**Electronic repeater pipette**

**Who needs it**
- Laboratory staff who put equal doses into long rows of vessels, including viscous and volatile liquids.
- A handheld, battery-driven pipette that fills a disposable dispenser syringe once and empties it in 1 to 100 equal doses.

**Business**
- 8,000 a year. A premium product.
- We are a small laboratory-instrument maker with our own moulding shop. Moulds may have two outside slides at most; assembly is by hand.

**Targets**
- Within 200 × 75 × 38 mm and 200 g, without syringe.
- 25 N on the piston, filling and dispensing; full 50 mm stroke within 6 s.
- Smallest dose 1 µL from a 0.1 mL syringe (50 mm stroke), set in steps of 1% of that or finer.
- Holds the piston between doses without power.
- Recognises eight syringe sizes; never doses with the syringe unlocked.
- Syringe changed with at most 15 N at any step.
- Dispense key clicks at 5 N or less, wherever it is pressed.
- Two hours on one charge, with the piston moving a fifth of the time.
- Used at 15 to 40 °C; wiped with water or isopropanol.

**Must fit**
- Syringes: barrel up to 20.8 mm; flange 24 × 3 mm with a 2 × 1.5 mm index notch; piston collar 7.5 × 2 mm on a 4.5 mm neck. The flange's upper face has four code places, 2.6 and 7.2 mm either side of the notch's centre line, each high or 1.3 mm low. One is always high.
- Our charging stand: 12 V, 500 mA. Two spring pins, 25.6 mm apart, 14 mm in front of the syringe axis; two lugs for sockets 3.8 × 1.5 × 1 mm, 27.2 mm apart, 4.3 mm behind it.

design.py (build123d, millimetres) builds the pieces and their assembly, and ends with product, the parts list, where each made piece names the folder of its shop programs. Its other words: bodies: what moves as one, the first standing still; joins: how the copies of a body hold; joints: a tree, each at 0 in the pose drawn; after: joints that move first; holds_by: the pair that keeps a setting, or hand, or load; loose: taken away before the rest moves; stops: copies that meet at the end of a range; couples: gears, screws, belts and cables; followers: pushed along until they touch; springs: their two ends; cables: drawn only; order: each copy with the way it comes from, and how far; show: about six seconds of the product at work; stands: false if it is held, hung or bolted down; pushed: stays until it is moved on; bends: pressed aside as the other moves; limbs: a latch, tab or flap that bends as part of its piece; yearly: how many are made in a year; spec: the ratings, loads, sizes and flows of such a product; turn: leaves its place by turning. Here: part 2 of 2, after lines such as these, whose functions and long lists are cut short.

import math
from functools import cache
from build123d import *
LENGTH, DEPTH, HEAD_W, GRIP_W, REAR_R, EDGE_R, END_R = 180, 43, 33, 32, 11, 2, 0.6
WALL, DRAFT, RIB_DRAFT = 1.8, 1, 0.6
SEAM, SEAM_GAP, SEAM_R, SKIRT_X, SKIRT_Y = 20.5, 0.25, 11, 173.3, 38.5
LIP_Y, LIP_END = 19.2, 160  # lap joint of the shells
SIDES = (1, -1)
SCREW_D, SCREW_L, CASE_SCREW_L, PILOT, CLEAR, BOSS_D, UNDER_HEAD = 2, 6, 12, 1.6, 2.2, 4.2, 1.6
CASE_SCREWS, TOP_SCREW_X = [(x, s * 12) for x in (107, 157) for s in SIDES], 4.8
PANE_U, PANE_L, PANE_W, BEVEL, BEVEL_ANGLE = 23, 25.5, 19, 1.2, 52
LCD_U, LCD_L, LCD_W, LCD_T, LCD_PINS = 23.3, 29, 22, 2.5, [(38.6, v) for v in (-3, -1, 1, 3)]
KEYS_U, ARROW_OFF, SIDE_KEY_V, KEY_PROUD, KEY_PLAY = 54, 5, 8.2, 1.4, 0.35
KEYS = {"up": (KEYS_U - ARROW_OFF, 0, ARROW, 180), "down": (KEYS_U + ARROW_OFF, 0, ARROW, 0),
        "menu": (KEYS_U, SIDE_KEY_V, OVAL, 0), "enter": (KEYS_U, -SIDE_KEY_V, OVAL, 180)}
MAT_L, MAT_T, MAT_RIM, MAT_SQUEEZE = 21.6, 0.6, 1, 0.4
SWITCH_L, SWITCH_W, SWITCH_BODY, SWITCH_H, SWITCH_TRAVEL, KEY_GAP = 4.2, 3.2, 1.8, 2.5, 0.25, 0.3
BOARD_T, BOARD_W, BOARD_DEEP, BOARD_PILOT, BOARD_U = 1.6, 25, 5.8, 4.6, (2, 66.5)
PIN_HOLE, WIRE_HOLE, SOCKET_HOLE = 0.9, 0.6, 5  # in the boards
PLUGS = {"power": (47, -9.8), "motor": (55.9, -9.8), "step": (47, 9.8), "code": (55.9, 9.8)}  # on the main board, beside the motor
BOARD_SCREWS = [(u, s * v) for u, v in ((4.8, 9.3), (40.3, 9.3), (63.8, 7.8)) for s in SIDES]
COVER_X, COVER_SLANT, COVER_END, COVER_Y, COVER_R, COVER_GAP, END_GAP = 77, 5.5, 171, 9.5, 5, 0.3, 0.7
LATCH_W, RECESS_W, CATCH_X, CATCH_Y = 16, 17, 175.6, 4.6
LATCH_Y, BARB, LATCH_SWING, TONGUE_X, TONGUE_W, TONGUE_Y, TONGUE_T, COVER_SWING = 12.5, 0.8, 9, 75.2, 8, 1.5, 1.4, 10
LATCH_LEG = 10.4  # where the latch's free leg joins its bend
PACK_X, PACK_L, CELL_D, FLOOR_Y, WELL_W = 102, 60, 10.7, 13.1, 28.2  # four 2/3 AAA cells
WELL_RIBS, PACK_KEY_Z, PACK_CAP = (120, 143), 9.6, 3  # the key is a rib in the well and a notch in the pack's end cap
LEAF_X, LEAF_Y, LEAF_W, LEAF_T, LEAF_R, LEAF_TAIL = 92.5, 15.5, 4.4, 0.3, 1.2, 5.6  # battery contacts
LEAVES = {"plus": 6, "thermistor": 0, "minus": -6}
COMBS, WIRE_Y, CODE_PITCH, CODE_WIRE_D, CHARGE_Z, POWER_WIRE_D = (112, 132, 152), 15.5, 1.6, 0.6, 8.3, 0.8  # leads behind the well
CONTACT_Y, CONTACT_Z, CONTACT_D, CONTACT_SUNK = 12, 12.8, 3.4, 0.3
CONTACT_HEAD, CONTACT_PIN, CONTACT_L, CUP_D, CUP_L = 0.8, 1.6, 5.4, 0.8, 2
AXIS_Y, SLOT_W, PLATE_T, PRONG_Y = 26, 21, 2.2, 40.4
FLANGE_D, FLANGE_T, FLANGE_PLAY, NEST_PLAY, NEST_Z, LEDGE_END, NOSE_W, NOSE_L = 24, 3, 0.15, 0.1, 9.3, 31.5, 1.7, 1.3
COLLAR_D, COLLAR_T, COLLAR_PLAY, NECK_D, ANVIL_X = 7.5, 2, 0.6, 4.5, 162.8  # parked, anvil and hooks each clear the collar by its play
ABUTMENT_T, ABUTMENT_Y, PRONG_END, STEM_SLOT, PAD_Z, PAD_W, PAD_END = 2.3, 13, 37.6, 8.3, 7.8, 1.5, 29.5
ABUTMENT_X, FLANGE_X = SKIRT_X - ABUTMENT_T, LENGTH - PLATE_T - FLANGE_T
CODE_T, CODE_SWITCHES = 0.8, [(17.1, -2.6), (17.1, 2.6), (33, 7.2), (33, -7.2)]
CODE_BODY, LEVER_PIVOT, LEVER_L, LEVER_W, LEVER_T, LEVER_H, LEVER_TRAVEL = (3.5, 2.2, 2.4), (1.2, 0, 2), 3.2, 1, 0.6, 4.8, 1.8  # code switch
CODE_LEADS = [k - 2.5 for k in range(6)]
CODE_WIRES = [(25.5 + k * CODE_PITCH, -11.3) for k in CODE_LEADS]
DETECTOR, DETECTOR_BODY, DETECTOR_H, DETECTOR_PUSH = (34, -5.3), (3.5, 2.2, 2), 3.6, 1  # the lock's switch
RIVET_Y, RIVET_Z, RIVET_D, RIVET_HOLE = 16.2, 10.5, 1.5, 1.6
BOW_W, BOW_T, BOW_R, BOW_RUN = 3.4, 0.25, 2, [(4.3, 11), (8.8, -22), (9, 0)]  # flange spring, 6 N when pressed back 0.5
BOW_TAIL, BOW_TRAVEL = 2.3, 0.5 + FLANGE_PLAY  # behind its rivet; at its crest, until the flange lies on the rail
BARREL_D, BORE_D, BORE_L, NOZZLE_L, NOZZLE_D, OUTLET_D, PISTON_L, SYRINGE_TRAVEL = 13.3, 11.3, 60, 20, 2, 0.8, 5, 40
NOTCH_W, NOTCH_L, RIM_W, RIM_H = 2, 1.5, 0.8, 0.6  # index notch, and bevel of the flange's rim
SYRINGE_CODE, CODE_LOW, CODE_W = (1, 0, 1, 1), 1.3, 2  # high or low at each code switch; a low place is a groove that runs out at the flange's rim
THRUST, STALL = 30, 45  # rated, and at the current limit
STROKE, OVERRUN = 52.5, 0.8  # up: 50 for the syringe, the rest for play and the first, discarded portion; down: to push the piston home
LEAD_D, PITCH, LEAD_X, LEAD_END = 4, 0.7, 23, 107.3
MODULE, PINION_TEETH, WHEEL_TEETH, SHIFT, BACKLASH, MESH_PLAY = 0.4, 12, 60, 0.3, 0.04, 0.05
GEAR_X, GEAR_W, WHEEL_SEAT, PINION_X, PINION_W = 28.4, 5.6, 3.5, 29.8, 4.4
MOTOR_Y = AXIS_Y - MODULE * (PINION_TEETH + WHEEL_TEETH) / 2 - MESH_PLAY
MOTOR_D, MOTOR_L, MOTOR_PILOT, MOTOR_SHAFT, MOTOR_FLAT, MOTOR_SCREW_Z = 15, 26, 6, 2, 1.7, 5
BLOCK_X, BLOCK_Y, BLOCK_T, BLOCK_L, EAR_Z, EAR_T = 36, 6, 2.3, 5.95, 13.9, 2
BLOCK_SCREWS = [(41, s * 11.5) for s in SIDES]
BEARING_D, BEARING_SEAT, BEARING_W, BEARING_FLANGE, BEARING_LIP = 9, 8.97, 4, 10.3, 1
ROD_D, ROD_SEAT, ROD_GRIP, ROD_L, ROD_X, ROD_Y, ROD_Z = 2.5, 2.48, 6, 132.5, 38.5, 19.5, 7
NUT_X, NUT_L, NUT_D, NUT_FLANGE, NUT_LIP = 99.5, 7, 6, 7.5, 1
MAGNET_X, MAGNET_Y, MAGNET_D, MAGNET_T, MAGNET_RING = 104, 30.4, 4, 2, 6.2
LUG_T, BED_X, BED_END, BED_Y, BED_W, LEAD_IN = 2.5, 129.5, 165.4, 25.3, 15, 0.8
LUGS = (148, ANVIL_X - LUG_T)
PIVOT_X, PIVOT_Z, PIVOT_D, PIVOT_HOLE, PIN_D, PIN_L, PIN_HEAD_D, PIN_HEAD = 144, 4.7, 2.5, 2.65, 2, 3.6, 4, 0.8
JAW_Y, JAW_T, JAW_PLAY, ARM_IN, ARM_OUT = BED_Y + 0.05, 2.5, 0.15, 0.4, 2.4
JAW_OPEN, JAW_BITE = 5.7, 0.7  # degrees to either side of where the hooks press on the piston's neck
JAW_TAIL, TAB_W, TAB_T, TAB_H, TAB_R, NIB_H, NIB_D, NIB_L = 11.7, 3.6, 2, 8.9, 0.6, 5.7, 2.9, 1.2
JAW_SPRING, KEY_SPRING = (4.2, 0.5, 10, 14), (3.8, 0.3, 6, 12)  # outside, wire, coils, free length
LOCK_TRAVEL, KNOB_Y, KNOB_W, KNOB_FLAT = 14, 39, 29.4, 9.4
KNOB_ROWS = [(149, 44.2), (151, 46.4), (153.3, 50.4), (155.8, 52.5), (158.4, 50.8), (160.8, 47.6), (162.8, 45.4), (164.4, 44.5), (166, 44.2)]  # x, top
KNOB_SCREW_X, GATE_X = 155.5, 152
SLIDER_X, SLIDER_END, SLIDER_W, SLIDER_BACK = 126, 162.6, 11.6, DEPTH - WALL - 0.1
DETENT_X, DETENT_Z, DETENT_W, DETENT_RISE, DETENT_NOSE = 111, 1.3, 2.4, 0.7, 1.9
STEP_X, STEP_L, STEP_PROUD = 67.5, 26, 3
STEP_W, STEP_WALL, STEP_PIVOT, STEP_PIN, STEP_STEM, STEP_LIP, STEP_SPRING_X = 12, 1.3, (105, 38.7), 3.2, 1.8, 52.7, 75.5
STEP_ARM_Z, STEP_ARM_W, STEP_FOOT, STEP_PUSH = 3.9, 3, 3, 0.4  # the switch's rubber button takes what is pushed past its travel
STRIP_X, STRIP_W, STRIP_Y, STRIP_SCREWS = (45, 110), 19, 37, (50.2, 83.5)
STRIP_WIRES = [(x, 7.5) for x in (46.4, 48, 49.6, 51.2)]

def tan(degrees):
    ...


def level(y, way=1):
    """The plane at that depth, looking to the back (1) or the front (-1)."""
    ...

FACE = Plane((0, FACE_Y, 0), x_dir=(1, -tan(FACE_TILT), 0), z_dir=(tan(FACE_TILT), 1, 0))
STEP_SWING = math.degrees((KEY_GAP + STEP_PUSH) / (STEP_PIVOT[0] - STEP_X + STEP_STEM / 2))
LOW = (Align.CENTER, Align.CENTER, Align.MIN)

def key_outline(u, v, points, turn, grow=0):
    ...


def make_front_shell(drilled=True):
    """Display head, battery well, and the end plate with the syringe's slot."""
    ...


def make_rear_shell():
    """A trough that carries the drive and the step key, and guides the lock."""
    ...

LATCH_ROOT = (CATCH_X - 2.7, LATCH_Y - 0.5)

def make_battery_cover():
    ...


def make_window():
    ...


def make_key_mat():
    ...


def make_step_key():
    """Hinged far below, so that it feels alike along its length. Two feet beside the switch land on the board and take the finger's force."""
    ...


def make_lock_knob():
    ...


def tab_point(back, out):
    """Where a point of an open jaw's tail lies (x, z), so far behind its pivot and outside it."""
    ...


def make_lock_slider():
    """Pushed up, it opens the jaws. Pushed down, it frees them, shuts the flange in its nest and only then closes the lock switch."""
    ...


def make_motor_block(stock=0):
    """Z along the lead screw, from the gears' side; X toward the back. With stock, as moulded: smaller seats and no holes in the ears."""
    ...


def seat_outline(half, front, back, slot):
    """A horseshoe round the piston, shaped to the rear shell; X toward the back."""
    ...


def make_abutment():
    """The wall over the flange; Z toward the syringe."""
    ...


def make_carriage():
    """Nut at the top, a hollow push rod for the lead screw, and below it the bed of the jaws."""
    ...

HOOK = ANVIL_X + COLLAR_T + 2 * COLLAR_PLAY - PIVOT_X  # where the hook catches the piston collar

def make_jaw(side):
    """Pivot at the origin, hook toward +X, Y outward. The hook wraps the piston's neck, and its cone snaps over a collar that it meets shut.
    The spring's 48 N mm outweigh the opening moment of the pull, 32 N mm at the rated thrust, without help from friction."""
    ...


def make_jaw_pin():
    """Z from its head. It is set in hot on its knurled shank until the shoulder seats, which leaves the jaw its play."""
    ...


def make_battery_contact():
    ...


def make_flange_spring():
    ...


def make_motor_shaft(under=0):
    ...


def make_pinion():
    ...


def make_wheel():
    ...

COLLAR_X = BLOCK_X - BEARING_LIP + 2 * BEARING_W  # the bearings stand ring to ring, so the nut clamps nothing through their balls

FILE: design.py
LEAD_STEPS = [(3, GEAR_X + 0.4), (2.3, GEAR_X + 1.8), (WHEEL_SEAT, BLOCK_X - BEARING_LIP + 0.4), (LEAD_D, COLLAR_X),  # diameter, to x
              (5.5, COLLAR_X + 1.4), (3.55, COLLAR_X + 2.6), (LEAD_D, LEAD_END)]


def make_lead_screw():
    """M3 end and its relief, knurled wheel seat, journal, collar, run-out, and M4 x 0.7."""
    with BuildPart() as screw:
        start = LEAD_X
        for d, end in LEAD_STEPS:
            with Locations((0, 0, start - LEAD_X)):
                Cylinder(d / 2, end - start, align=LOW)
            start = end
        chamfer([screw.edges().group_by(Axis.Z)[end][0] for end in (0, -1)], 0.3)
    return screw.part


def make_drive_nut():
    with BuildPart() as nut:
        Cylinder(NUT_FLANGE / 2, NUT_LIP, align=LOW)
        Cylinder(NUT_D / 2, NUT_L, align=LOW)  # knurled
        chamfer(nut.edges().group_by(Axis.Z)[-1], 0.3)
        Hole(LEAD_D / 2)
    return nut.part


def make_charge_contact():
    """Its lead is soldered into the cup on the bench and threaded through the shell; then the contact is pressed in cold."""
    with BuildPart() as contact:
        Cylinder(CONTACT_D / 2, CONTACT_HEAD, align=LOW)
        Cylinder(CONTACT_PIN / 2, CONTACT_HEAD + CONTACT_L, align=LOW)
        chamfer(contact.edges().group_by(Axis.Z)[-1], 0.15)
        with Locations((0, 0, CONTACT_HEAD + CONTACT_L)):
            Cylinder(CUP_D / 2, 2 * CUP_L, mode=Mode.SUBTRACT)
        fillet(contact.edges().group_by(Axis.Z)[0], 0.2)
    return contact.part


JAW_SPRING_AT = tab_point(JAW_TAIL, ARM_OUT - TAB_T)
JAW_SPRING_L, KEY_SPRING_L = 2 * JAW_SPRING_AT[1] - 0.2, DEPTH + STEP_PROUD - STEP_WALL - STRIP_Y


def make_ring(outer, bore, length):
    with BuildPart() as ring:
        Cylinder(outer / 2, length, align=LOW)
        if bore:
            Hole(bore / 2)
    return ring.part


def make_jaw_spring():
    return make_ring(JAW_SPRING[0], JAW_SPRING[0] - 2 * JAW_SPRING[1], JAW_SPRING_L)


def make_key_spring():
    return make_ring(KEY_SPRING[0], KEY_SPRING[0] - 2 * KEY_SPRING[1], KEY_SPRING_L)


def make_main_board():
    with BuildPart() as board:
        with BuildSketch():
            with Locations((sum(BOARD_U) / 2, 0)):
                Rectangle(BOARD_U[1] - BOARD_U[0], BOARD_W)
            with Locations((BOARD_U[0], 0)):  # round the top screw's boss
                RectangleRounded(9.4, 6, 1.5, mode=Mode.SUBTRACT)
            fillet(vertices().group_by(Axis.X)[-1], 4.5)
        extrude(amount=BOARD_T)
        with Locations(*BOARD_SCREWS):
            Hole(CLEAR / 2)
        with Locations(*LCD_PINS):
            Hole(PIN_HOLE / 2)
    return board.part


def make_step_board():
    with BuildPart() as board:
        with BuildSketch():
            with Locations((sum(STRIP_X) / 2, 0)):
                RectangleRounded(STRIP_X[1] - STRIP_X[0], STRIP_W, 1)
        extrude(amount=BOARD_T)
        with Locations(*[(x, 0) for x in STRIP_SCREWS]):
            Hole(CLEAR / 2)
        with Locations(*STRIP_WIRES):
            Hole(WIRE_HOLE / 2)
    return board.part


def make_code_board():
    with BuildPart() as board:
        extrude(seat_outline(12.8, ABUTMENT_Y + 0.2, PRONG_END - 0.5, STEM_SLOT), amount=CODE_T)
        with Locations(*[(ROD_Y, s * ROD_Z) for s in SIDES]):
            Hole(SOCKET_HOLE / 2)
        with Locations(*[(RIVET_Y, s * RIVET_Z) for s in SIDES]):
            Hole(RIVET_HOLE / 2)
        with Locations(*CODE_WIRES):
            Hole(WIRE_HOLE / 2)
    return board.part


# Bought parts
def make_screw(d, length, head_d, head_h):
    with BuildPart() as screw:
        Cylinder(head_d / 2, head_h, align=LOW)
        fillet(screw.edges().group_by(Axis.Z)[-1], 0.4 * head_h)
        with Locations((0, 0, head_h)):
            for turn in (0, 90):
                Box(head_d / 2, d / 4, head_h, rotation=(0, 0, turn), mode=Mode.SUBTRACT)
        with Locations((0, 0, -length)):
            Cylinder(d / 2, length, align=LOW)
    return screw.part


def make_rivet(d, grip, head_d, head_h):
    """As set."""
    with BuildPart() as rivet:
        Cone(head_d / 2, head_d / 5, head_h, align=LOW)
        with Locations((0, 0, -grip)):
            Cylinder(d / 2, grip, align=LOW)
        mirror(about=Plane.XY.offset(-grip / 2))
    return rivet.part


def make_lock_nut():
    with BuildPart() as nut:
        with BuildSketch():
            RegularPolygon(2.75, 6, major_radius=False)
        extrude(amount=2.4)
        Cylinder(2.6, 4, align=LOW)
        Hole(1.5)
    return nut.part


def make_outer_ring():
    with BuildPart() as ring:
        Cylinder(BEARING_FLANGE / 2, BEARING_LIP, align=LOW)
        Cylinder(BEARING_D / 2, BEARING_W, align=LOW)
        Hole(3.7)
        with Locations((0, 0, 0.3)):  # balls and shields
            add(make_ring(7.5, 5.7, BEARING_W - 0.6))
    return ring.part


def make_motor():
    with BuildPart() as motor:
        Cylinder(MOTOR_D / 2, MOTOR_L, align=LOW)
        with Locations((0, 0, -1.5)):
            Cylinder(MOTOR_PILOT / 2, 2, align=LOW)
        Cylinder(MOTOR_SHAFT / 2 + 0.04, 20, mode=Mode.SUBTRACT)
        with Locations(*[(0, s * MOTOR_SCREW_Z) for s in SIDES]):
            Cylinder(0.8, 4.4, mode=Mode.SUBTRACT)
    return motor.part


def make_display():
    with BuildPart() as glass:
        Box(LCD_L, LCD_W, LCD_T, align=(Align.CENTER, Align.CENTER, Align.MAX))
        for u, v in LCD_PINS:
            with Locations((u - LCD_U - 0.5, v, -1.2)):
                Box(1.3, 0.6, 0.3)
            with Locations((u - LCD_U, v, -1.2)):
                Box(0.3, 0.6, 4, align=LOW)
    return glass.part


def make_switch(body, bore):
    with BuildPart() as switch:
        Box(*body, align=LOW)
        with Locations((0, 0, 0.4)):
            Cylinder(bore / 2, 2, align=LOW, mode=Mode.SUBTRACT)
    return switch.part


def make_code_switch():
    with BuildPart() as switch:
        Box(*CODE_BODY, align=LOW)
        with Locations((0, 0, LEVER_PIVOT[2] - LEVER_T / 2 - 0.05)):
            Box(CODE_BODY[0], LEVER_W + 0.1, LEVER_H, align=LOW, mode=Mode.SUBTRACT)
    return switch.part


def make_code_lever():
    """Pivot at the origin; it points the way in which the flange slides over it."""
    with BuildPart() as lever:
        with BuildSketch(Plane.XZ):
            SlotCenterPoint((-LEVER_L / 2, 0), (0, 0), LEVER_T)
        extrude(amount=LEVER_W / 2, both=True)
    return lever.part


def lever_angle(high):
    """The slope of a code switch's lever whose tip stands so high over the board."""
    return math.degrees(math.asin((high - LEVER_PIVOT[2] - LEVER_T / 2) / LEVER_L))


LEVER_ANGLES = [lever_angle(FLANGE_X - ABUTMENT_X if high else LEVER_H) for high in SYRINGE_CODE]


def make_syringe_barrel():
    """Z from the flange's coded face to the nozzle; the index notch lies toward -X."""
    floor, tip, wall = BORE_L + (BARREL_D - BORE_D) / 2, BORE_L + NOZZLE_L, (NOZZLE_D - OUTLET_D) / 2
    with BuildPart() as barrel:
        with BuildSketch(Plane.XZ):
            Polygon((BORE_D / 2, 0), (FLANGE_D / 2 - RIM_W, 0), (FLANGE_D / 2, RIM_H), (FLANGE_D / 2, FLANGE_T), (BARREL_D / 2, FLANGE_T), (BARREL_D / 2, floor),
                    (NOZZLE_D, floor), (NOZZLE_D / 2, tip), (OUTLET_D / 2, tip), (NOZZLE_D - wall, BORE_L), (BORE_D / 2, BORE_L), align=None)
        revolve(axis=Axis.Z)
        with Locations((-FLANGE_D / 2, 0)):
            Box(2 * NOTCH_L, NOTCH_W, FLANGE_T, align=LOW, mode=Mode.SUBTRACT)
        with Locations(*[(y - AXIS_Y + LEVER_PIVOT[0], z) for (y, z), high in zip(CODE_SWITCHES, SYRINGE_CODE) if not high]):
            Box(FLANGE_D, CODE_W, CODE_LOW, align=(Align.MAX, Align.CENTER, Align.MIN), mode=Mode.SUBTRACT)
    return barrel.part


def make_syringe_piston():
    """Z from its collar."""
    with BuildPart() as piston:
        Cylinder(COLLAR_D / 2, COLLAR_T, align=LOW)
        rod = Cylinder(NECK_D / 2, FLANGE_X + BORE_L - ANVIL_X - OVERRUN - PISTON_L, align=LOW)
        with Locations(rod.faces().sort_by(Axis.Z)[-1]):
            Cylinder(BORE_D / 2 - 0.02, PISTON_L, align=LOW)
    return piston.part


def make_pack():
    with BuildPart() as pack:
        with BuildSketch():
            SlotOverall(2 * CELL_D, CELL_D, rotation=90)
        extrude(amount=PACK_L)
        fillet(pack.edges().filter_by(Plane.XY), 0.5)
        with Locations((0, PACK_KEY_Z - 1)):
            Box(2 * CELL_D, 3, PACK_CAP, align=(Align.CENTER, Align.MIN, Align.MIN), mode=Mode.SUBTRACT)
    return pack.part


LYING = Pos(0, 0, HEAD_W / 2)


def along(x, y=AXIS_Y, z=0, way=1):
    """For a piece whose Z runs along the body."""
    return LYING * Plane((x, y, z), x_dir=(0, 1, 0), z_dir=(way, 0, 0)).location


def deep(x, y, z=0, way=1):
    """For a piece whose Z points to the back or the front."""
    return LYING * Pos(x, 0, z) * level(y, way).location


def under_face(u, v, w):
    return LYING * FACE.location * Pos(u, v, w)


def at(x, y, z=0):
    return [x, y, z + HEAD_W / 2]


if __name__ == "__main__":
    screw, long_screw, motor_screw = make_screw(SCREW_D, SCREW_L, 3.8, 1.66), make_screw(SCREW_D, CASE_SCREW_L, 3.8, 1.66), make_screw(1.6, 4, 3.2, 1.3)
    switch, button = make_switch((SWITCH_L, SWITCH_W, SWITCH_BODY), 2.3), make_ring(2.2, 0, 1.4)
    detector = along(ABUTMENT_X - CODE_T, *DETECTOR, -1)
    switches = [under_face(u, v, BOARD_DEEP) * Rot(X=180) for u, v, *_ in KEYS.values()] + [deep(STEP_X, STRIP_Y)]
    code_switch, code_lever, code_places = make_code_switch(), make_code_lever(), [along(ABUTMENT_X, y, z) for y, z in CODE_SWITCHES]
    bearings = [along(BLOCK_X - BEARING_LIP), along(COLLAR_X, way=-1)]
    outer_ring, inner_ring, rod = make_outer_ring(), make_ring(5.6, LEAD_D, BEARING_W), make_ring(ROD_D, 0, ROD_L)
    pivot, rivet = make_jaw_pin(), make_rivet(RIVET_D, BOW_T + ABUTMENT_T + CODE_T, 2.6, 0.9)
    bow, leaf, contact = make_flange_spring(), make_battery_contact(), make_charge_contact()
    assembly = Compound(children=[
        LYING * make_front_shell(),  # Front shell-1
        LYING * make_rear_shell(),  # Rear shell-1
        LYING * make_battery_cover(),  # Battery cover-1
        under_face(PANE_U, 0, WALL) * make_window(),  # Window-1
        under_face(0, 0, WALL) * make_key_mat(),  # Key mat-1
        under_face(0, 0, BOARD_DEEP) * make_main_board(),  # Main board-1
        under_face(LCD_U, 0, BOARD_DEEP) * make_display(),  # Display-1
        *[place * switch for place in switches],  # Switch
        *[place * Pos(0, 0, SWITCH_H - 1.4) * button for place in switches],  # Switch button
        LYING * make_step_key(),  # Step key-1
        deep(STEP_SPRING_X, STRIP_Y) * make_key_spring(),  # Key spring-1
        deep(0, STRIP_Y - BOARD_T) * make_step_board(),  # Step board-1
        LYING * make_lock_knob(),  # Lock knob-1
        LYING * make_lock_slider(),  # Lock slider-1
        along(BLOCK_X) * make_motor_block(),  # Motor block-1
        along(BLOCK_X + BLOCK_T, MOTOR_Y) * make_motor(),  # Motor-1
        along(PINION_X, MOTOR_Y) * make_motor_shaft(),  # Motor shaft-1
        *[along(BLOCK_X, MOTOR_Y, s * MOTOR_SCREW_Z, -1) * motor_screw for s in SIDES],  # Motor screw, thread lock
        along(PINION_X, MOTOR_Y) * make_pinion(),  # Pinion-1
        along(GEAR_X) * Rot(Z=180 / WHEEL_TEETH) * make_wheel(),  # Gear wheel-1
        along(LEAD_X) * make_lead_screw(),  # Lead screw-1
        along(GEAR_X, way=-1) * make_ring(7, 3.2, 0.5),  # Washer-1
        along(GEAR_X - 0.5, way=-1) * make_lock_nut(),  # Lock nut-1
        *[place * outer_ring for place in bearings],  # Bearing outer ring
        *[place * inner_ring for place in bearings],  # Bearing inner ring
        *[along(ROD_X, ROD_Y, s * ROD_Z) * rod for s in SIDES],  # Guide rod
        LYING * make_carriage(),  # Carriage-1
        along(NUT_X) * make_drive_nut(),  # Drive nut-1
        deep(MAGNET_X, MAGNET_Y) * make_ring(MAGNET_D, 0, MAGNET_T),  # Home magnet-1
        deep(PIVOT_X, JAW_Y, PIVOT_Z) * Rot(Z=-JAW_OPEN) * make_jaw(-1),  # Right jaw-1
        deep(PIVOT_X, JAW_Y, -PIVOT_Z) * Rot(Z=JAW_OPEN) * make_jaw(1),  # Left jaw-1
        *[deep(PIVOT_X, BED_Y + JAW_T + JAW_PLAY + PIN_HEAD, s * PIVOT_Z, -1) * pivot for s in SIDES],  # Jaw pin
        LYING * Pos(JAW_SPRING_AT[0], JAW_Y + NIB_H, -JAW_SPRING_L / 2) * make_jaw_spring(),  # Jaw spring-1
        along(ABUTMENT_X, 0) * make_abutment(),  # Abutment-1
        along(ABUTMENT_X - CODE_T, 0) * make_code_board(),  # Code board-1
        detector * make_switch(DETECTOR_BODY, 1.3),  # Lock switch-1
        detector * Pos(0, 0, DETECTOR_H - 1.9) * make_ring(1.2, 0, 1.9),  # Lock switch plunger-1
        *[place * code_switch for place in code_places],  # Code switch
        *[place * Pos(LEVER_PIVOT) * Rot(Y=angle) * code_lever for place, angle in zip(code_places, LEVER_ANGLES)],  # Code switch lever
        *[along(SKIRT_X, RIVET_Y, s * RIVET_Z) * bow for s in SIDES],  # Flange spring
        *[along(SKIRT_X + BOW_T, RIVET_Y, s * RIVET_Z) * rivet for s in SIDES],  # Rivet
        *[along(LENGTH - CONTACT_SUNK, CONTACT_Y, s * CONTACT_Z, -1) * contact for s in SIDES],  # Charge contact
        *[deep(LEAF_X, LEAF_Y, z) * leaf for z in LEAVES.values()],  # Battery contact
        along(PACK_X, FLOOR_Y - CELL_D / 2) * make_pack(),  # Battery pack-1
        *[under_face(u, v, BOARD_DEEP + BOARD_T) * screw for u, v in BOARD_SCREWS],  # Screw
        *[deep(LEAF_X, LEAF_Y + LEAF_T, z) * screw for z in LEAVES.values()],  # Screw
        *[deep(x, STRIP_Y - BOARD_T, way=-1) * screw for x in STRIP_SCREWS],  # Screw
        deep(KNOB_SCREW_X, SLIDER_BACK - UNDER_HEAD, way=-1) * screw,  # Screw-12
        deep(TOP_SCREW_X, LIP_Y + UNDER_HEAD) * screw,  # Screw-13
        *[deep(x, AXIS_Y - EAR_T / 2, z, -1) * screw for x, z in BLOCK_SCREWS],  # Screw
        *[deep(x, FLOOR_Y, z, -1) * long_screw for x, z in CASE_SCREWS],  # Case screw
        along(FLANGE_X) * make_syringe_barrel(),  # Syringe barrel-1
        along(ANVIL_X + COLLAR_PLAY) * make_syringe_piston(),  # Syringe piston-1
    ])


def copies(name, count=2):
    return [f"{name}-{k + 1}" for k in range(count)]


def made(name, material, finish, **more):
    return {name: {"folder": name.lower().replace(" ", "_"), "material": material, "finish": finish, **more}}


def put(names, way, travel=20):
    return {"put": names if isinstance(names, list) else [names], "from": way, "travel": travel}


def thread(d, pitch, start, end, male):
    return {"male": male, "d": d, "pitch": pitch, "from": list(start), "to": list(end)}


def face_point(u, v, w):
    return at(*FACE.from_local_coords((u, v, w)))


def key_limb(name, u, v, points, turn):
    box, way = key_outline(u, v, points, turn).bounding_box(), 1 if u > KEYS_U else -1
    root = (box.max.X if way > 0 else box.min.X) + 0.3 * way
    return {"name": name, "of": "Key mat-1", "box": [[box.min.X - 0.3, box.min.Y - 0.3, -4], [box.max.X + 0.3, box.max.Y + 0.3, 1.5]],
            "at": face_point(root, v, WALL + MAT_T / 2), "axis": [0, 0, -way], "range": [0, round(math.degrees((SWITCH_TRAVEL + KEY_GAP) / abs(root - u)), 2)]}


def bow_limbs(name, spring, side):
    """The legs of a flange spring sink at its crest. The free one turns on its foot; the riveted one, held square, a fifth up its length"""
    (flat, slope), (rise, _), (fall, _) = BOW_RUN
    foot, span = flat - BOW_TAIL, Vector(rise, -2 * BOW_R - BOW_T).rotate(Axis.Z, slope).X
    crest = foot + span
    roots = {"riveted": (foot + span / 5, span / 5 * tan(slope)), "free": (crest + fall * math.cos(math.radians(slope)), 0)}
    return [{"name": f"{name} {leg} leg", "of": spring, "box": [[min(root, crest), -BOW_W, -1], [max(root, crest), BOW_W, 3]],
             "at": at(SKIRT_X + high + BOW_T / 2, RIVET_Y + root, side * RIVET_Z), "axis": [0, 0, math.copysign(1, crest - root)],
             "range": [0, round(math.degrees(BOW_TRAVEL / abs(crest - root)), 1)]} for leg, (root, high) in roots.items()]


def cable(d, colour, *points):
    """A lead through the points; it leaves the first and enters the last along its run."""
    ways = [Vector(points[min(k + 1, len(points) - 1)]) - Vector(points[max(k - 1, 0)]) for k in range(len(points))]
    return {"d": d, "finish": f"{colour} plastic", "through": [["frame", p, list(w.normalized())] for p, w in zip(points, ways)]}


def plug(name, pin):
    """Where a lead leaves its plug, and the end of its straight run."""
    u, v = PLUGS[name]
    return [face_point(u + pin, v, BOARD_DEEP + BOARD_T + high) for high in (3.5, 8)]


def act(name, joint, start, end, grip, place, by, curve):
    return {"act": name, "joint": joint, "from": start, "to": end, "grip": grip, "at": place, "hold": "Front shell-1", "by": by, "curve": curve, "source": "worked"}


WHITE, GREEN, NAVY, STEEL = "#dcded6 plastic", "#a5bab2 plastic", "#1c2030 plastic", "stainless steel"
UP, DOWN, FRONT, BACK, INWARD = [-1, 0, 0], [1, 0, 0], [0, -1, 0], [0, 1, 0], list(FACE.z_dir)
SWITCH = {"bought": "tactile switch 4.2 x 3.2 x 2.5, surface mount, rubber button, 1.6 N, 1 million cycles", "material": "PA6", "finish": "black plastic"}
LOCK_SWITCH = {"bought": "detector switch 3.5 x 2.2 x 3.6, surface mount, 0.35 N, closes after 0.4 of 1.3 travel", "material": "PA6", "finish": "black plastic"}
CODE_SWITCH = {"bought": "lever detector switch 3.5 x 2.2 x 4.8, surface mount, 0.35 N, closes after 0.3 of 1.8 travel", "material": "PA6", "finish": "black plastic"}
SYRINGE = {"bought": "dispenser syringe 5 mL", "prop": True}
MOTOR = {"bought": "coreless DC motor 15 x 26 with 16-line encoder, 4.8 V 2 W, 3.5 N mm", "material": "mild steel", "finish": "steel"}
BEARING = {"bought": "flanged ball bearing F684ZZ 4 x 9 x 4", "material": "stainless steel 420", "finish": "steel"}
MOTOR_BACK, MOTOR_TURNS = [round(lift / PITCH * WHEEL_TEETH / PINION_TEETH * 360) for lift in (-OVERRUN, STROKE)]
JAW_SHUT = JAW_OPEN + JAW_BITE
JAWS = {"right jaw": ("Right jaw-1", 1), "left jaw": ("Left jaw-1", -1)}
BUTTONS = [*[(f"{name} switch", face_point(u, v, BOARD_DEEP), INWARD, f"{name} key", SWITCH_TRAVEL) for name, (u, v, *_) in KEYS.items()],
           ("step switch", at(STEP_X, STRIP_Y), FRONT, "Step key-1", STEP_PUSH)]
STEP_END, KEY_LIMBS = round(STEP_SWING, 2), {name: key_limb(f"{name} key", *key) for name, key in KEYS.items()}
LEAF_TAILS = {name: at(LEAF_X - LEAF_TAIL + 1, LEAF_Y + LEAF_T, z) for name, z in LEAVES.items()}
UNDER_RODS = {s: [at(92, WIRE_Y, s * 9.4), *[at(x, WIRE_Y, s * CHARGE_Z) for x in (104, *COMBS, 163)], at(167, 12.4, s * 11), at(171, CONTACT_Y, s * 12.2),
                  at(LENGTH - CONTACT_SUNK - CONTACT_HEAD - CONTACT_L, CONTACT_Y, s * CONTACT_Z)] for s in SIDES}
LOCK_RESISTS, THUMB = [["right detent", "Rear shell-1"], ["left detent", "Rear shell-1"], "Jaw spring-1"], at(*KNOB_ROWS[3])
LEVERS = {f"code switch {k + 1}": lever for k, lever in enumerate(copies("Code switch lever", len(CODE_SWITCHES)))}
BOW_LIMBS = bow_limbs("right bow", "Flange spring-1", 1) + bow_limbs("left bow", "Flange spring-2", -1)
BARREL_GRIP = at(LENGTH + 6, AXIS_Y, BARREL_D / 2)
SYRINGE_RESISTS = [[part, "Syringe barrel-1"] for part in [*copies("Flange spring"), "Front shell-1", *LEVERS.values()]]

product = {
    "name": "Electronic repeater pipette",
    "yearly": 8000,
    "pieces": {
        **made("Front shell", "PC-ABS", WHITE), **made("Rear shell", "PC-ABS", WHITE), **made("Battery cover", "PC-ABS", GREEN),
        **made("Window", "PC", "clear"), **made("Key mat", "silicone", "#5a6867 rubber"),
        **made("Step key", "PC-ABS", NAVY), **made("Lock knob", "PC-ABS", NAVY), **made("Lock slider", "acetal (POM)", NAVY),
        **made("Motor block", "PBT-GF30", "black plastic"), **made("Carriage", "PBT-GF30", "#c9cbc6 plastic"), **made("Abutment", "PBT-GF30", WHITE),
        **made("Pinion", "PA6", "white plastic"), **made("Gear wheel", "acetal (POM)", "white plastic"),
        **made("Lead screw", "stainless steel 304", STEEL, threads=[thread(3, 0.5, (0, 0, 0), (0, 0, LEAD_STEPS[0][1] - LEAD_X), True),
                                                                    thread(LEAD_D, PITCH, (0, 0, LEAD_STEPS[-2][1] - LEAD_X), (0, 0, LEAD_END - LEAD_X), True)]),
        **made("Drive nut", "brass C360", "brass", threads=[thread(LEAD_D, PITCH, (0, 0, 0), (0, 0, NUT_L), False)]),
        **made("Right jaw", "PBT-GF30", "grey plastic"), **made("Left jaw", "PBT-GF30", "grey plastic"), **made("Jaw pin", "stainless steel 304", STEEL),
        **made("Jaw spring", "stainless steel 304", STEEL), **made("Key spring", "stainless steel 304", STEEL),
        **made("Flange spring", "stainless spring steel 301", STEEL, flexible=True),
        **made("Battery contact", "stainless spring steel 301", "nickel", flexible=True), **made("Charge contact", "brass C260", "gold"),
        **made("Main board", "FR4", "green"), **made("Step board", "FR4", "green"), **made("Code board", "FR4", "green"),
        "Display": {"bought": "segment LCD, chip on glass, I2C, 3.3 V, 29 x 22", "material": "glass", "finish": "#39423a plastic", "grams": 4},
        "Switch": {**SWITCH, "grams": 0.06}, "Switch button": {**SWITCH, "grams": 0.01},
        "Lock switch": {**LOCK_SWITCH, "grams": 0.03}, "Lock switch plunger": {**LOCK_SWITCH, "grams": 0.01},
        "Code switch": {**CODE_SWITCH, "grams": 0.03}, "Code switch lever": {**CODE_SWITCH, "grams": 0.01},
        "Syringe barrel": {**SYRINGE, "material": "PP", "finish": "clear", "grams": 3.1},
        "Syringe piston": {**SYRINGE, "material": "HDPE", "finish": "white plastic", "grams": 1.5},
        "Motor": {**MOTOR, "grams": 19, "threads": [thread(1.6, 0.35, (0, s * MOTOR_SCREW_Z, 0), (0, s * MOTOR_SCREW_Z, 2.2), False) for s in SIDES]},
        "Motor shaft": {**MOTOR, "grams": 0.45},
        "Bearing outer ring": {**BEARING, "grams": 0.8}, "Bearing inner ring": {**BEARING, "grams": 0.3},
        "Guide rod": {"bought": "ground shaft 2.5 h6 x 132.5, stainless", "material": "stainless steel 420", "finish": STEEL, "grams": 5},
        "Battery pack": {"bought": "NiMH battery pack 4.8 V 300 mAh with keyed end cap, 10k thermistor, PTC fuse and thermal cut-out", "material": "mild steel", "finish": "#b9bdc0 plastic", "grams": 26},
        "Home magnet": {"bought": "MAGNET 4x2"}, "Rivet": {"bought": "RIVET 1.5x3.35"}, "Washer": {"bought": "ISO7089 M3"}, "Lock nut": {"bought": "ISO10511 M3"},
        "Motor screw, thread lock": {"bought": "ISO7045 M1.6x4"}, "Screw": {"bought": "TAPPING 2x6"}, "Case screw": {"bought": "TAPPING 2x12"}},
    "bodies": {
        "frame": ["Front shell-1"], "step key": ["Step key-1"], "lock": ["Lock knob-1", "Lock slider-1", "Screw-12"], "lock switch": ["Lock switch plunger-1"],
        "rotor": ["Motor shaft-1", "Pinion-1"], "spindle": ["Lead screw-1", "Gear wheel-1", "Washer-1", "Lock nut-1", *copies("Bearing inner ring")],
        "carriage": ["Carriage-1", "Drive nut-1", "Home magnet-1", *copies("Jaw pin")], **{name: [jaw] for name, (jaw, _) in JAWS.items()},
        "syringe": ["Syringe barrel-1"], "piston": ["Syringe piston-1"], **{name: [lever] for name, lever in LEVERS.items()},
        **{name: [f"Switch button-{k + 1}"] for k, (name, *_) in enumerate(BUTTONS)}},

    "joins": [
        ["Battery cover-1", "Front shell-1", "snap"], ["Window-1", "Front shell-1", "glue"], ["Switch-5", "Step board-1", "solder"], ["Lock switch-1", "Code board-1", "solder"],
        *[[part, "Main board-1", "solder"] for part in ["Display-1", *copies("Switch", 4)]], ["Display-1", "Main board-1", "glue"],  # adhesive tape
        *[[part, "Code board-1", "solder"] for part in copies("Code switch", len(LEVERS))],
        ["Pinion-1", "Motor shaft-1", "press"], ["Gear wheel-1", "Lead screw-1", "press"],  # on a flat; on a knurl that is drawn plain
        *[[part, "Motor block-1", "press"] for part in copies("Bearing outer ring") + copies("Guide rod")],
        # nut and pins are set in hot, the contacts cold, on knurls that are drawn plain
        *[[part, "Carriage-1", "press"] for part in ["Drive nut-1", *copies("Jaw pin")]], ["Home magnet-1", "Carriage-1", "glue"],
        *[[contact, "Front shell-1", "press"] for contact in copies("Charge contact")]],
    "joints": [
        {"name": "lock", "type": "slide", "on": "frame", "moves": "lock", "at": at(KNOB_SCREW_X, SLIDER_BACK), "axis": DOWN, "range": [0, LOCK_TRAVEL],
         "holds_by": ["Lock slider-1", "Rear shell-1"]},
        # the motor runs only while the lock switch is closed; with the lock open it can only creep back to the parked place
        {"name": "motor", "type": "hinge", "on": "frame", "moves": "rotor", "at": at(PINION_X, MOTOR_Y), "axis": UP, "range": [MOTOR_BACK, MOTOR_TURNS], "after": {"lock": LOCK_TRAVEL}},
        {"name": "spindle", "type": "hinge", "on": "frame", "moves": "spindle", "at": at(BLOCK_X, AXIS_Y), "axis": DOWN},
        {"name": "lift", "type": "slide", "on": "frame", "moves": "carriage", "at": at(LUGS[0], ROD_Y), "axis": UP, "range": [-OVERRUN, STROKE], "after": {"lock": LOCK_TRAVEL}},
        *[{"name": name, "type": "hinge", "on": "carriage", "moves": name, "at": at(PIVOT_X, JAW_Y, s * PIVOT_Z), "axis": [0, s, 0], "range": [0, JAW_SHUT]}
          for name, (_, s) in JAWS.items()],
        {"name": "step key", "type": "hinge", "on": "frame", "moves": "step key", "at": at(*STEP_PIVOT), "axis": [0, 0, 1], "range": [0, STEP_END]},
        *[{"name": name, "type": "slide", "on": "frame", "moves": name, "at": place, "axis": way, "range": [0, push]} for name, place, way, _, push in BUTTONS],
        {"name": "lock switch", "type": "slide", "on": "frame", "moves": "lock switch", "at": at(ABUTMENT_X - CODE_T, *DETECTOR), "axis": DOWN, "range": [0, 1.3]},
        {"name": "syringe", "type": "slide", "on": "frame", "moves": "syringe", "at": at(FLANGE_X, AXIS_Y), "axis": BACK, "range": [0, SYRINGE_TRAVEL], "loose": True},
        {"name": "piston", "type": "slide", "on": "syringe", "moves": "piston", "at": at(FLANGE_X + BORE_L - PISTON_L, AXIS_Y), "axis": UP,
         "range": [COLLAR_PLAY - OVERRUN, STROKE]},
        *[{"name": name, "type": "hinge", "on": "frame", "moves": name, "at": at(ABUTMENT_X + LEVER_PIVOT[2], y + LEVER_PIVOT[0], z), "axis": [0, 0, -1],
           "range": [round(angle - lever_angle(high), 1) for high in (LEVER_H, LEVER_H - LEVER_TRAVEL)]} for name, (y, z), angle in zip(LEVERS, CODE_SWITCHES, LEVER_ANGLES)]],
    "limbs": [
        {"name": "latch", "of": "Battery cover-1", "box": [[LATCH_ROOT[0], -1, -LATCH_W / 2], [LENGTH, LATCH_LEG, LATCH_W / 2]],
         "at": at(*LATCH_ROOT), "axis": [0, 0, -1], "range": [0, LATCH_SWING]},  # the free leg swings about the bend; both legs of the U give
        *[{"name": name, "of": "Lock slider-1", "box": [[DETENT_X - DETENT_NOSE - 0.5, STRIP_Y, min(0, 5 * s)], [SLIDER_X - 0.1, DEPTH, max(0, 5 * s)]],
           "at": at(SLIDER_X - 0.1, SLIDER_BACK - 1.3, s * (DETENT_Z + 0.3 + DETENT_W / 2)), "axis": [0, s, 0], "range": [0, 3]}
          for name, s in (("right detent", 1), ("left detent", -1))],
        *KEY_LIMBS.values(), *BOW_LIMBS],
    "stops": [
        {"joint": "lock", "at": 0, "between": ["Lock knob-1", "Rear shell-1"]}, {"joint": "lock", "at": LOCK_TRAVEL, "between": ["Lock slider-1", "Rear shell-1"]},
        {"joint": "lift", "at": -OVERRUN, "between": ["Carriage-1", "Abutment-1"]}, {"joint": "lift", "at": STROKE, "between": ["Carriage-1", "Motor block-1"]},
        {"joint": "step key", "at": 0, "between": ["Step key-1", "Rear shell-1"]},
        {"joint": "step key", "at": STEP_END, "between": ["Step key-1", "Step board-1"]},
        *[{"joint": name, "at": JAW_SHUT, "between": [jaw, "Carriage-1"]} for name, (jaw, _) in JAWS.items()]],
    "couples": [
        {"follows": "spindle", "drive": "motor", "ratio": PINION_TEETH / WHEEL_TEETH, "between": ["Gear wheel-1", "Pinion-1"]},
        {"follows": "lift", "drive": "spindle", "ratio": PITCH / 360, "between": ["Drive nut-1", "Lead screw-1"]}],  # greased; locks itself
    "followers": [
        *[{"joint": name, "between": [jaw, "Lock slider-1", "Syringe piston-1"], "toward": 1} for name, (jaw, _) in JAWS.items()],
        {"joint": "piston", "between": ["Syringe piston-1", "Carriage-1", "Right jaw-1", "Left jaw-1"], "pushed": True},
        *[{"joint": leg["name"], "between": [leg["name"], "Syringe barrel-1"], "toward": -1} for leg in BOW_LIMBS],
        *[{"joint": name, "between": [lever, "Syringe barrel-1"], "toward": -1} for name, lever in LEVERS.items()],
        *[{"joint": f"{side} detent", "between": [f"{side} detent", "Rear shell-1"], "toward": -1} for side in ("right", "left")],
        *[{"joint": name, "between": [f"Switch button-{k + 1}", key], "toward": -1} for k, (name, _, _, key, _) in enumerate(BUTTONS)],
        {"joint": "lock switch", "between": ["Lock switch plunger-1", "Lock slider-1"], "toward": -1}],
    "bends": [[spring, "Syringe barrel-1"] for spring in copies("Flange spring")],  # drawn free, 0.5 into the flange
    "springs": [
        {"copy": "Jaw spring-1", "from": ["left jaw", at(JAW_SPRING_AT[0], JAW_Y + NIB_H, -JAW_SPRING_L / 2)], "to": ["right jaw", at(JAW_SPRING_AT[0], JAW_Y + NIB_H, JAW_SPRING_L / 2)]},
        {"copy": "Key spring-1", "from": ["frame", at(STEP_SPRING_X, STRIP_Y)], "to": ["step key", at(STEP_SPRING_X, STRIP_Y + KEY_SPRING_L)]}],
    "cables": [
        cable(POWER_WIRE_D, "red", *plug("power", 1.5), at(55, 12.5, 10), at(68, 14, 9.5), at(82, 16, 6.5), LEAF_TAILS["plus"]),
        cable(POWER_WIRE_D, "black", *plug("power", 0.5), at(54, 11.5, 11), at(68, 15, 8.5), at(77, 15, -1), at(84, 16, -5.5), LEAF_TAILS["minus"]),
        cable(POWER_WIRE_D, "white", *plug("power", -0.5), at(54, 13.5, 10), at(68, 13, 8.5), at(78, 14, 2), at(84, 16, 0), LEAF_TAILS["thermistor"]),
        cable(POWER_WIRE_D, "yellow", *plug("power", -1.5), at(53, 13, 11.5), at(68, 13, 11), at(85, 15.5, 9.6), *UNDER_RODS[1]),
        cable(POWER_WIRE_D, "black", LEAF_TAILS["minus"], at(88.5, 16.3, -8.5), *UNDER_RODS[-1]),
        *[cable(POWER_WIRE_D, colour, *plug("motor", -k), at(64, 8 + k / 2, 9.5), at(74 + k, 6.5, 6), at(78 + k, 10, 0), at(72, MOTOR_Y, k - 2),  # slack, to plug before closing
                at(BLOCK_X + BLOCK_T + MOTOR_L, MOTOR_Y, k - 2))
          for colour, k in (("red", 2.5), ("black", 1.5), ("grey", -1))],  # the grey one has the encoder's four cores
        *[cable(0.7, colour, *plug("step", k - 1.5), at(55, 12.5 - k / 2, -11.5), at(66 + k, 16 - k, -11.8), at(78 + k, 24, -11.8),
                at(64, 29 + k, -11.5), at(x + 2, 31, -8.5), at(x, STRIP_Y - BOARD_T, -v))
          for k, (colour, (x, v)) in enumerate(zip(("red", "black", "white", "blue"), STRIP_WIRES))],
        *[cable(CODE_WIRE_D, "grey", *plug("code", -k), at(65, 9.5 + 0.8 * k, -9.5), at(74, 16, 0.7 * k - 6), at(84, 18.3, 0.7 * k - 1), at(96, 18.3, 0.7 * k),
                *[at(x, WIRE_Y, k * CODE_PITCH) for x in (106, *COMBS, 161)],
                at(167.2 + 0.7 * k, WIRE_Y, -8), at(167 + 0.7 * k, 19, -11.8), at(ABUTMENT_X - CODE_T, *wire)) for k, wire in zip(CODE_LEADS, CODE_WIRES[::-1])]],
    "order": [
        {"group": "carriage", "steps": [
            {"put": ["Carriage-1"]}, put("Drive nut-1", UP), put(["Home magnet-1", "Right jaw-1", "Left jaw-1"], BACK), put(copies("Jaw pin"), BACK), put("Jaw spring-1", BACK)]},
        # the rivets go in straight and are then set
        {"group": "abutment", "steps": [
            {"put": ["Code board-1"]}, put(["Lock switch-1", "Lock switch plunger-1"], UP),
            *[put([f"Code switch-{k + 1}", lever], DOWN) for k, lever in enumerate(LEVERS.values())],
            put("Abutment-1", DOWN), put(copies("Flange spring"), DOWN), put(copies("Rivet"), DOWN)]},
        {"group": "drive", "steps": [
            {"put": ["Motor block-1"]}, put(["Bearing outer ring-1", "Bearing inner ring-1"], UP), put(["Bearing outer ring-2", "Bearing inner ring-2"], DOWN),
            put(["Motor-1", "Motor shaft-1"], DOWN), put(copies("Motor screw, thread lock"), UP), put("Pinion-1", UP), put("Lead screw-1", DOWN, 30), put("Gear wheel-1", UP),
            # the carriage is screwed on by turning the wheel
            put("Washer-1", UP), put("Lock nut-1", UP), put(copies("Guide rod"), DOWN), put("@carriage", DOWN, 75), put("@abutment", DOWN)]},
        {"group": "board", "steps": [{"put": ["Main board-1"]}, put("Display-1", list(-FACE.z_dir)),
                                     *[put([f"Switch-{k}", f"Switch button-{k}"], list(-FACE.z_dir)) for k in range(1, 5)]]},
        {"group": "step board", "steps": [{"put": ["Step board-1"]}, put(["Switch-5", "Switch button-5"], BACK)]},
        {"group": "back", "steps": [
            {"put": ["Rear shell-1"]}, put("Lock slider-1", FRONT, 30), put("Lock knob-1", BACK), put("Screw-12", FRONT, 30), put("Step key-1", FRONT, 30),
            put("Key spring-1", FRONT, 30), put("@step board", FRONT, 30), put(["Screw-10", "Screw-11"], FRONT, 30),
            put("@drive", FRONT, 45), put(["Screw-14", "Screw-15"], FRONT, 30)]},
        {"put": ["Front shell-1"]}, put("Window-1", INWARD, 40), put("Key mat-1", BACK, 40), put("@board", INWARD, 40), put(copies("Screw", 6), INWARD, 40),
        put(copies("Charge contact"), DOWN), {"put": copies("Battery contact", 3), "path": [[-1, 0, 0], [0, 20, 0]]}, put(["Screw-7", "Screw-8", "Screw-9"], BACK),
        # each lead is soldered to its contact on the bench, then laid in its combs and plugged before the shells close
        put("@back", BACK, 45), put("Screw-13", BACK, 35), put(copies("Case screw", 4), FRONT, 30), put("Battery pack-1", FRONT),
        {"put": ["Battery cover-1"], "turn": {"at": at(COVER_X + 0.2, TONGUE_Y - 0.1), "axis": [0, 0, -1], "angle": COVER_SWING}, "path": [[4, -1, 0], [0, -20, 0]]},
        put(["Syringe barrel-1", "Syringe piston-1"], BACK, SYRINGE_TRAVEL)],
    "show": [
        {"move": {"lock": LOCK_TRAVEL}, "seconds": 0.8}, *[{"move": {"enter key": angle}, "seconds": 0.2} for angle in KEY_LIMBS["enter"]["range"][::-1]],
        {"move": {"step key": STEP_END}, "seconds": 0.2}, {"move": {"step key": 0}, "seconds": 0.2},
        {"move": {"motor": MOTOR_TURNS}, "seconds": 2, "steady": True},
        *[step for left in (0.5, 0) for step in ({"move": {"step key": STEP_END}, "seconds": 0.2}, {"move": {"step key": 0, "motor": left * MOTOR_TURNS}, "seconds": 0.8})],
        {"move": {"lock": 0}, "seconds": 1}, {"move": {"syringe": SYRINGE_TRAVEL}, "seconds": 0.6}],
    "stands": False,
    "spec": {"size": [LENGTH, 64, HEAD_W], "grams": 173, "volts": 4.8, "watts": 2.7, "range_c": [15, 40],
             "meets": ["water", "ethanol"],  # only as a wipe, mostly isopropanol
             "work": [{"drive": "motor", "by": "motor", "out": "lift", "travel": STROKE + OVERRUN, "newtons": THRUST, "rated": 3.5}],
             "loads": [{"on": "Carriage-1", "newtons": THRUST, "way": UP, "at": at(ANVIL_X, AXIS_Y)},  # dispensing
                       {"on": "Front shell-1", "newtons": THRUST, "way": DOWN, "at": at(LENGTH - PLATE_T, AXIS_Y, SLOT_W / 2 + 0.7)},
                       {"on": "Abutment-1", "newtons": THRUST, "way": UP, "at": at(FLANGE_X - FLANGE_PLAY, AXIS_Y, PAD_Z)},  # filling
                       *[{"on": jaw, "newtons": THRUST / 2, "way": DOWN, "at": at(PIVOT_X + HOOK, AXIS_Y, s * (NECK_D / 2 + 0.35))} for jaw, s in JAWS.values()],
                       *[{"on": "Abutment-1", "newtons": STALL / 2, "way": DOWN, "at": at(ANVIL_X + OVERRUN, ROD_Y + 1.8, s * ROD_Z)} for s in SIDES],  # stalled on the lower stop
                       {"on": "Motor block-1", "newtons": STALL, "way": UP, "at": at(BLOCK_X + BLOCK_L, AXIS_Y, BEARING_FLANGE / 2)}],
             "acts": [
                 act("press cover latch", "latch", 0, LATCH_SWING, "Battery cover-1", at(CATCH_X - 0.45, 0.6), ["latch"], [[0, 0], [LATCH_SWING, 10]]),
                 {"act": "lift", "mate": "charging stand", "grip": "Rear shell-1", "at": at(120, SEAM + 5, GRIP_W / 2), "by": ["weight"],
                  "curve": [[0, 1.7], [30, 1.7]], "source": "worked"},
                 act("open lock", "lock", LOCK_TRAVEL, 0, "Lock knob-1", THUMB, LOCK_RESISTS,
                     [[LOCK_TRAVEL, 0], [12.7, 7.5], [12.4, 2], [7.2, 2], [7, 6], [1.5, 8.5], [1.2, 1], [0, 2]]),
                 act("insert syringe", "syringe", SYRINGE_TRAVEL, 0, "Syringe barrel-1", BARREL_GRIP, SYRINGE_RESISTS,
                     [[SYRINGE_TRAVEL, 0], [17, 0], [11.3, 0.4], [9, 9], [8.5, 7], [0, 7]]),
                 act("close lock", "lock", 0, LOCK_TRAVEL, "Lock knob-1", THUMB, LOCK_RESISTS,
                     [[0, 3], [1.3, 10.5], [1.6, 1.5], [7, 1.5], [7.2, 2], [12.6, 2], [12.9, -2.5], [LOCK_TRAVEL, 0]]),
                 act("key press", "enter key", *KEY_LIMBS["enter"]["range"], "Key mat-1", face_point(*KEYS["enter"][:2], -KEY_PROUD), ["Key mat-1", "switch dome"],
                     [[0, 0], [2.8, 0.6], [4.2, 2.3], [4.7, 1.5], [KEY_LIMBS["enter"]["range"][1], 2.5]]),
                 act("key press", "step key", 0, STEP_END, "Step key-1", at(STEP_X, DEPTH + STEP_PROUD), ["Key spring-1", "switch dome"],
                     [[0, 0.9], [0.45, 1], [0.7, 2.7], [0.8, 2], [STEP_END, 3]]),
                 act("remove syringe", "syringe", 0, SYRINGE_TRAVEL, "Syringe barrel-1", BARREL_GRIP, SYRINGE_RESISTS,
                     [[0, 7], [8.5, 7], [9, 4.5], [11.3, 0.4], [17, 0], [SYRINGE_TRAVEL, 0]])]},
}
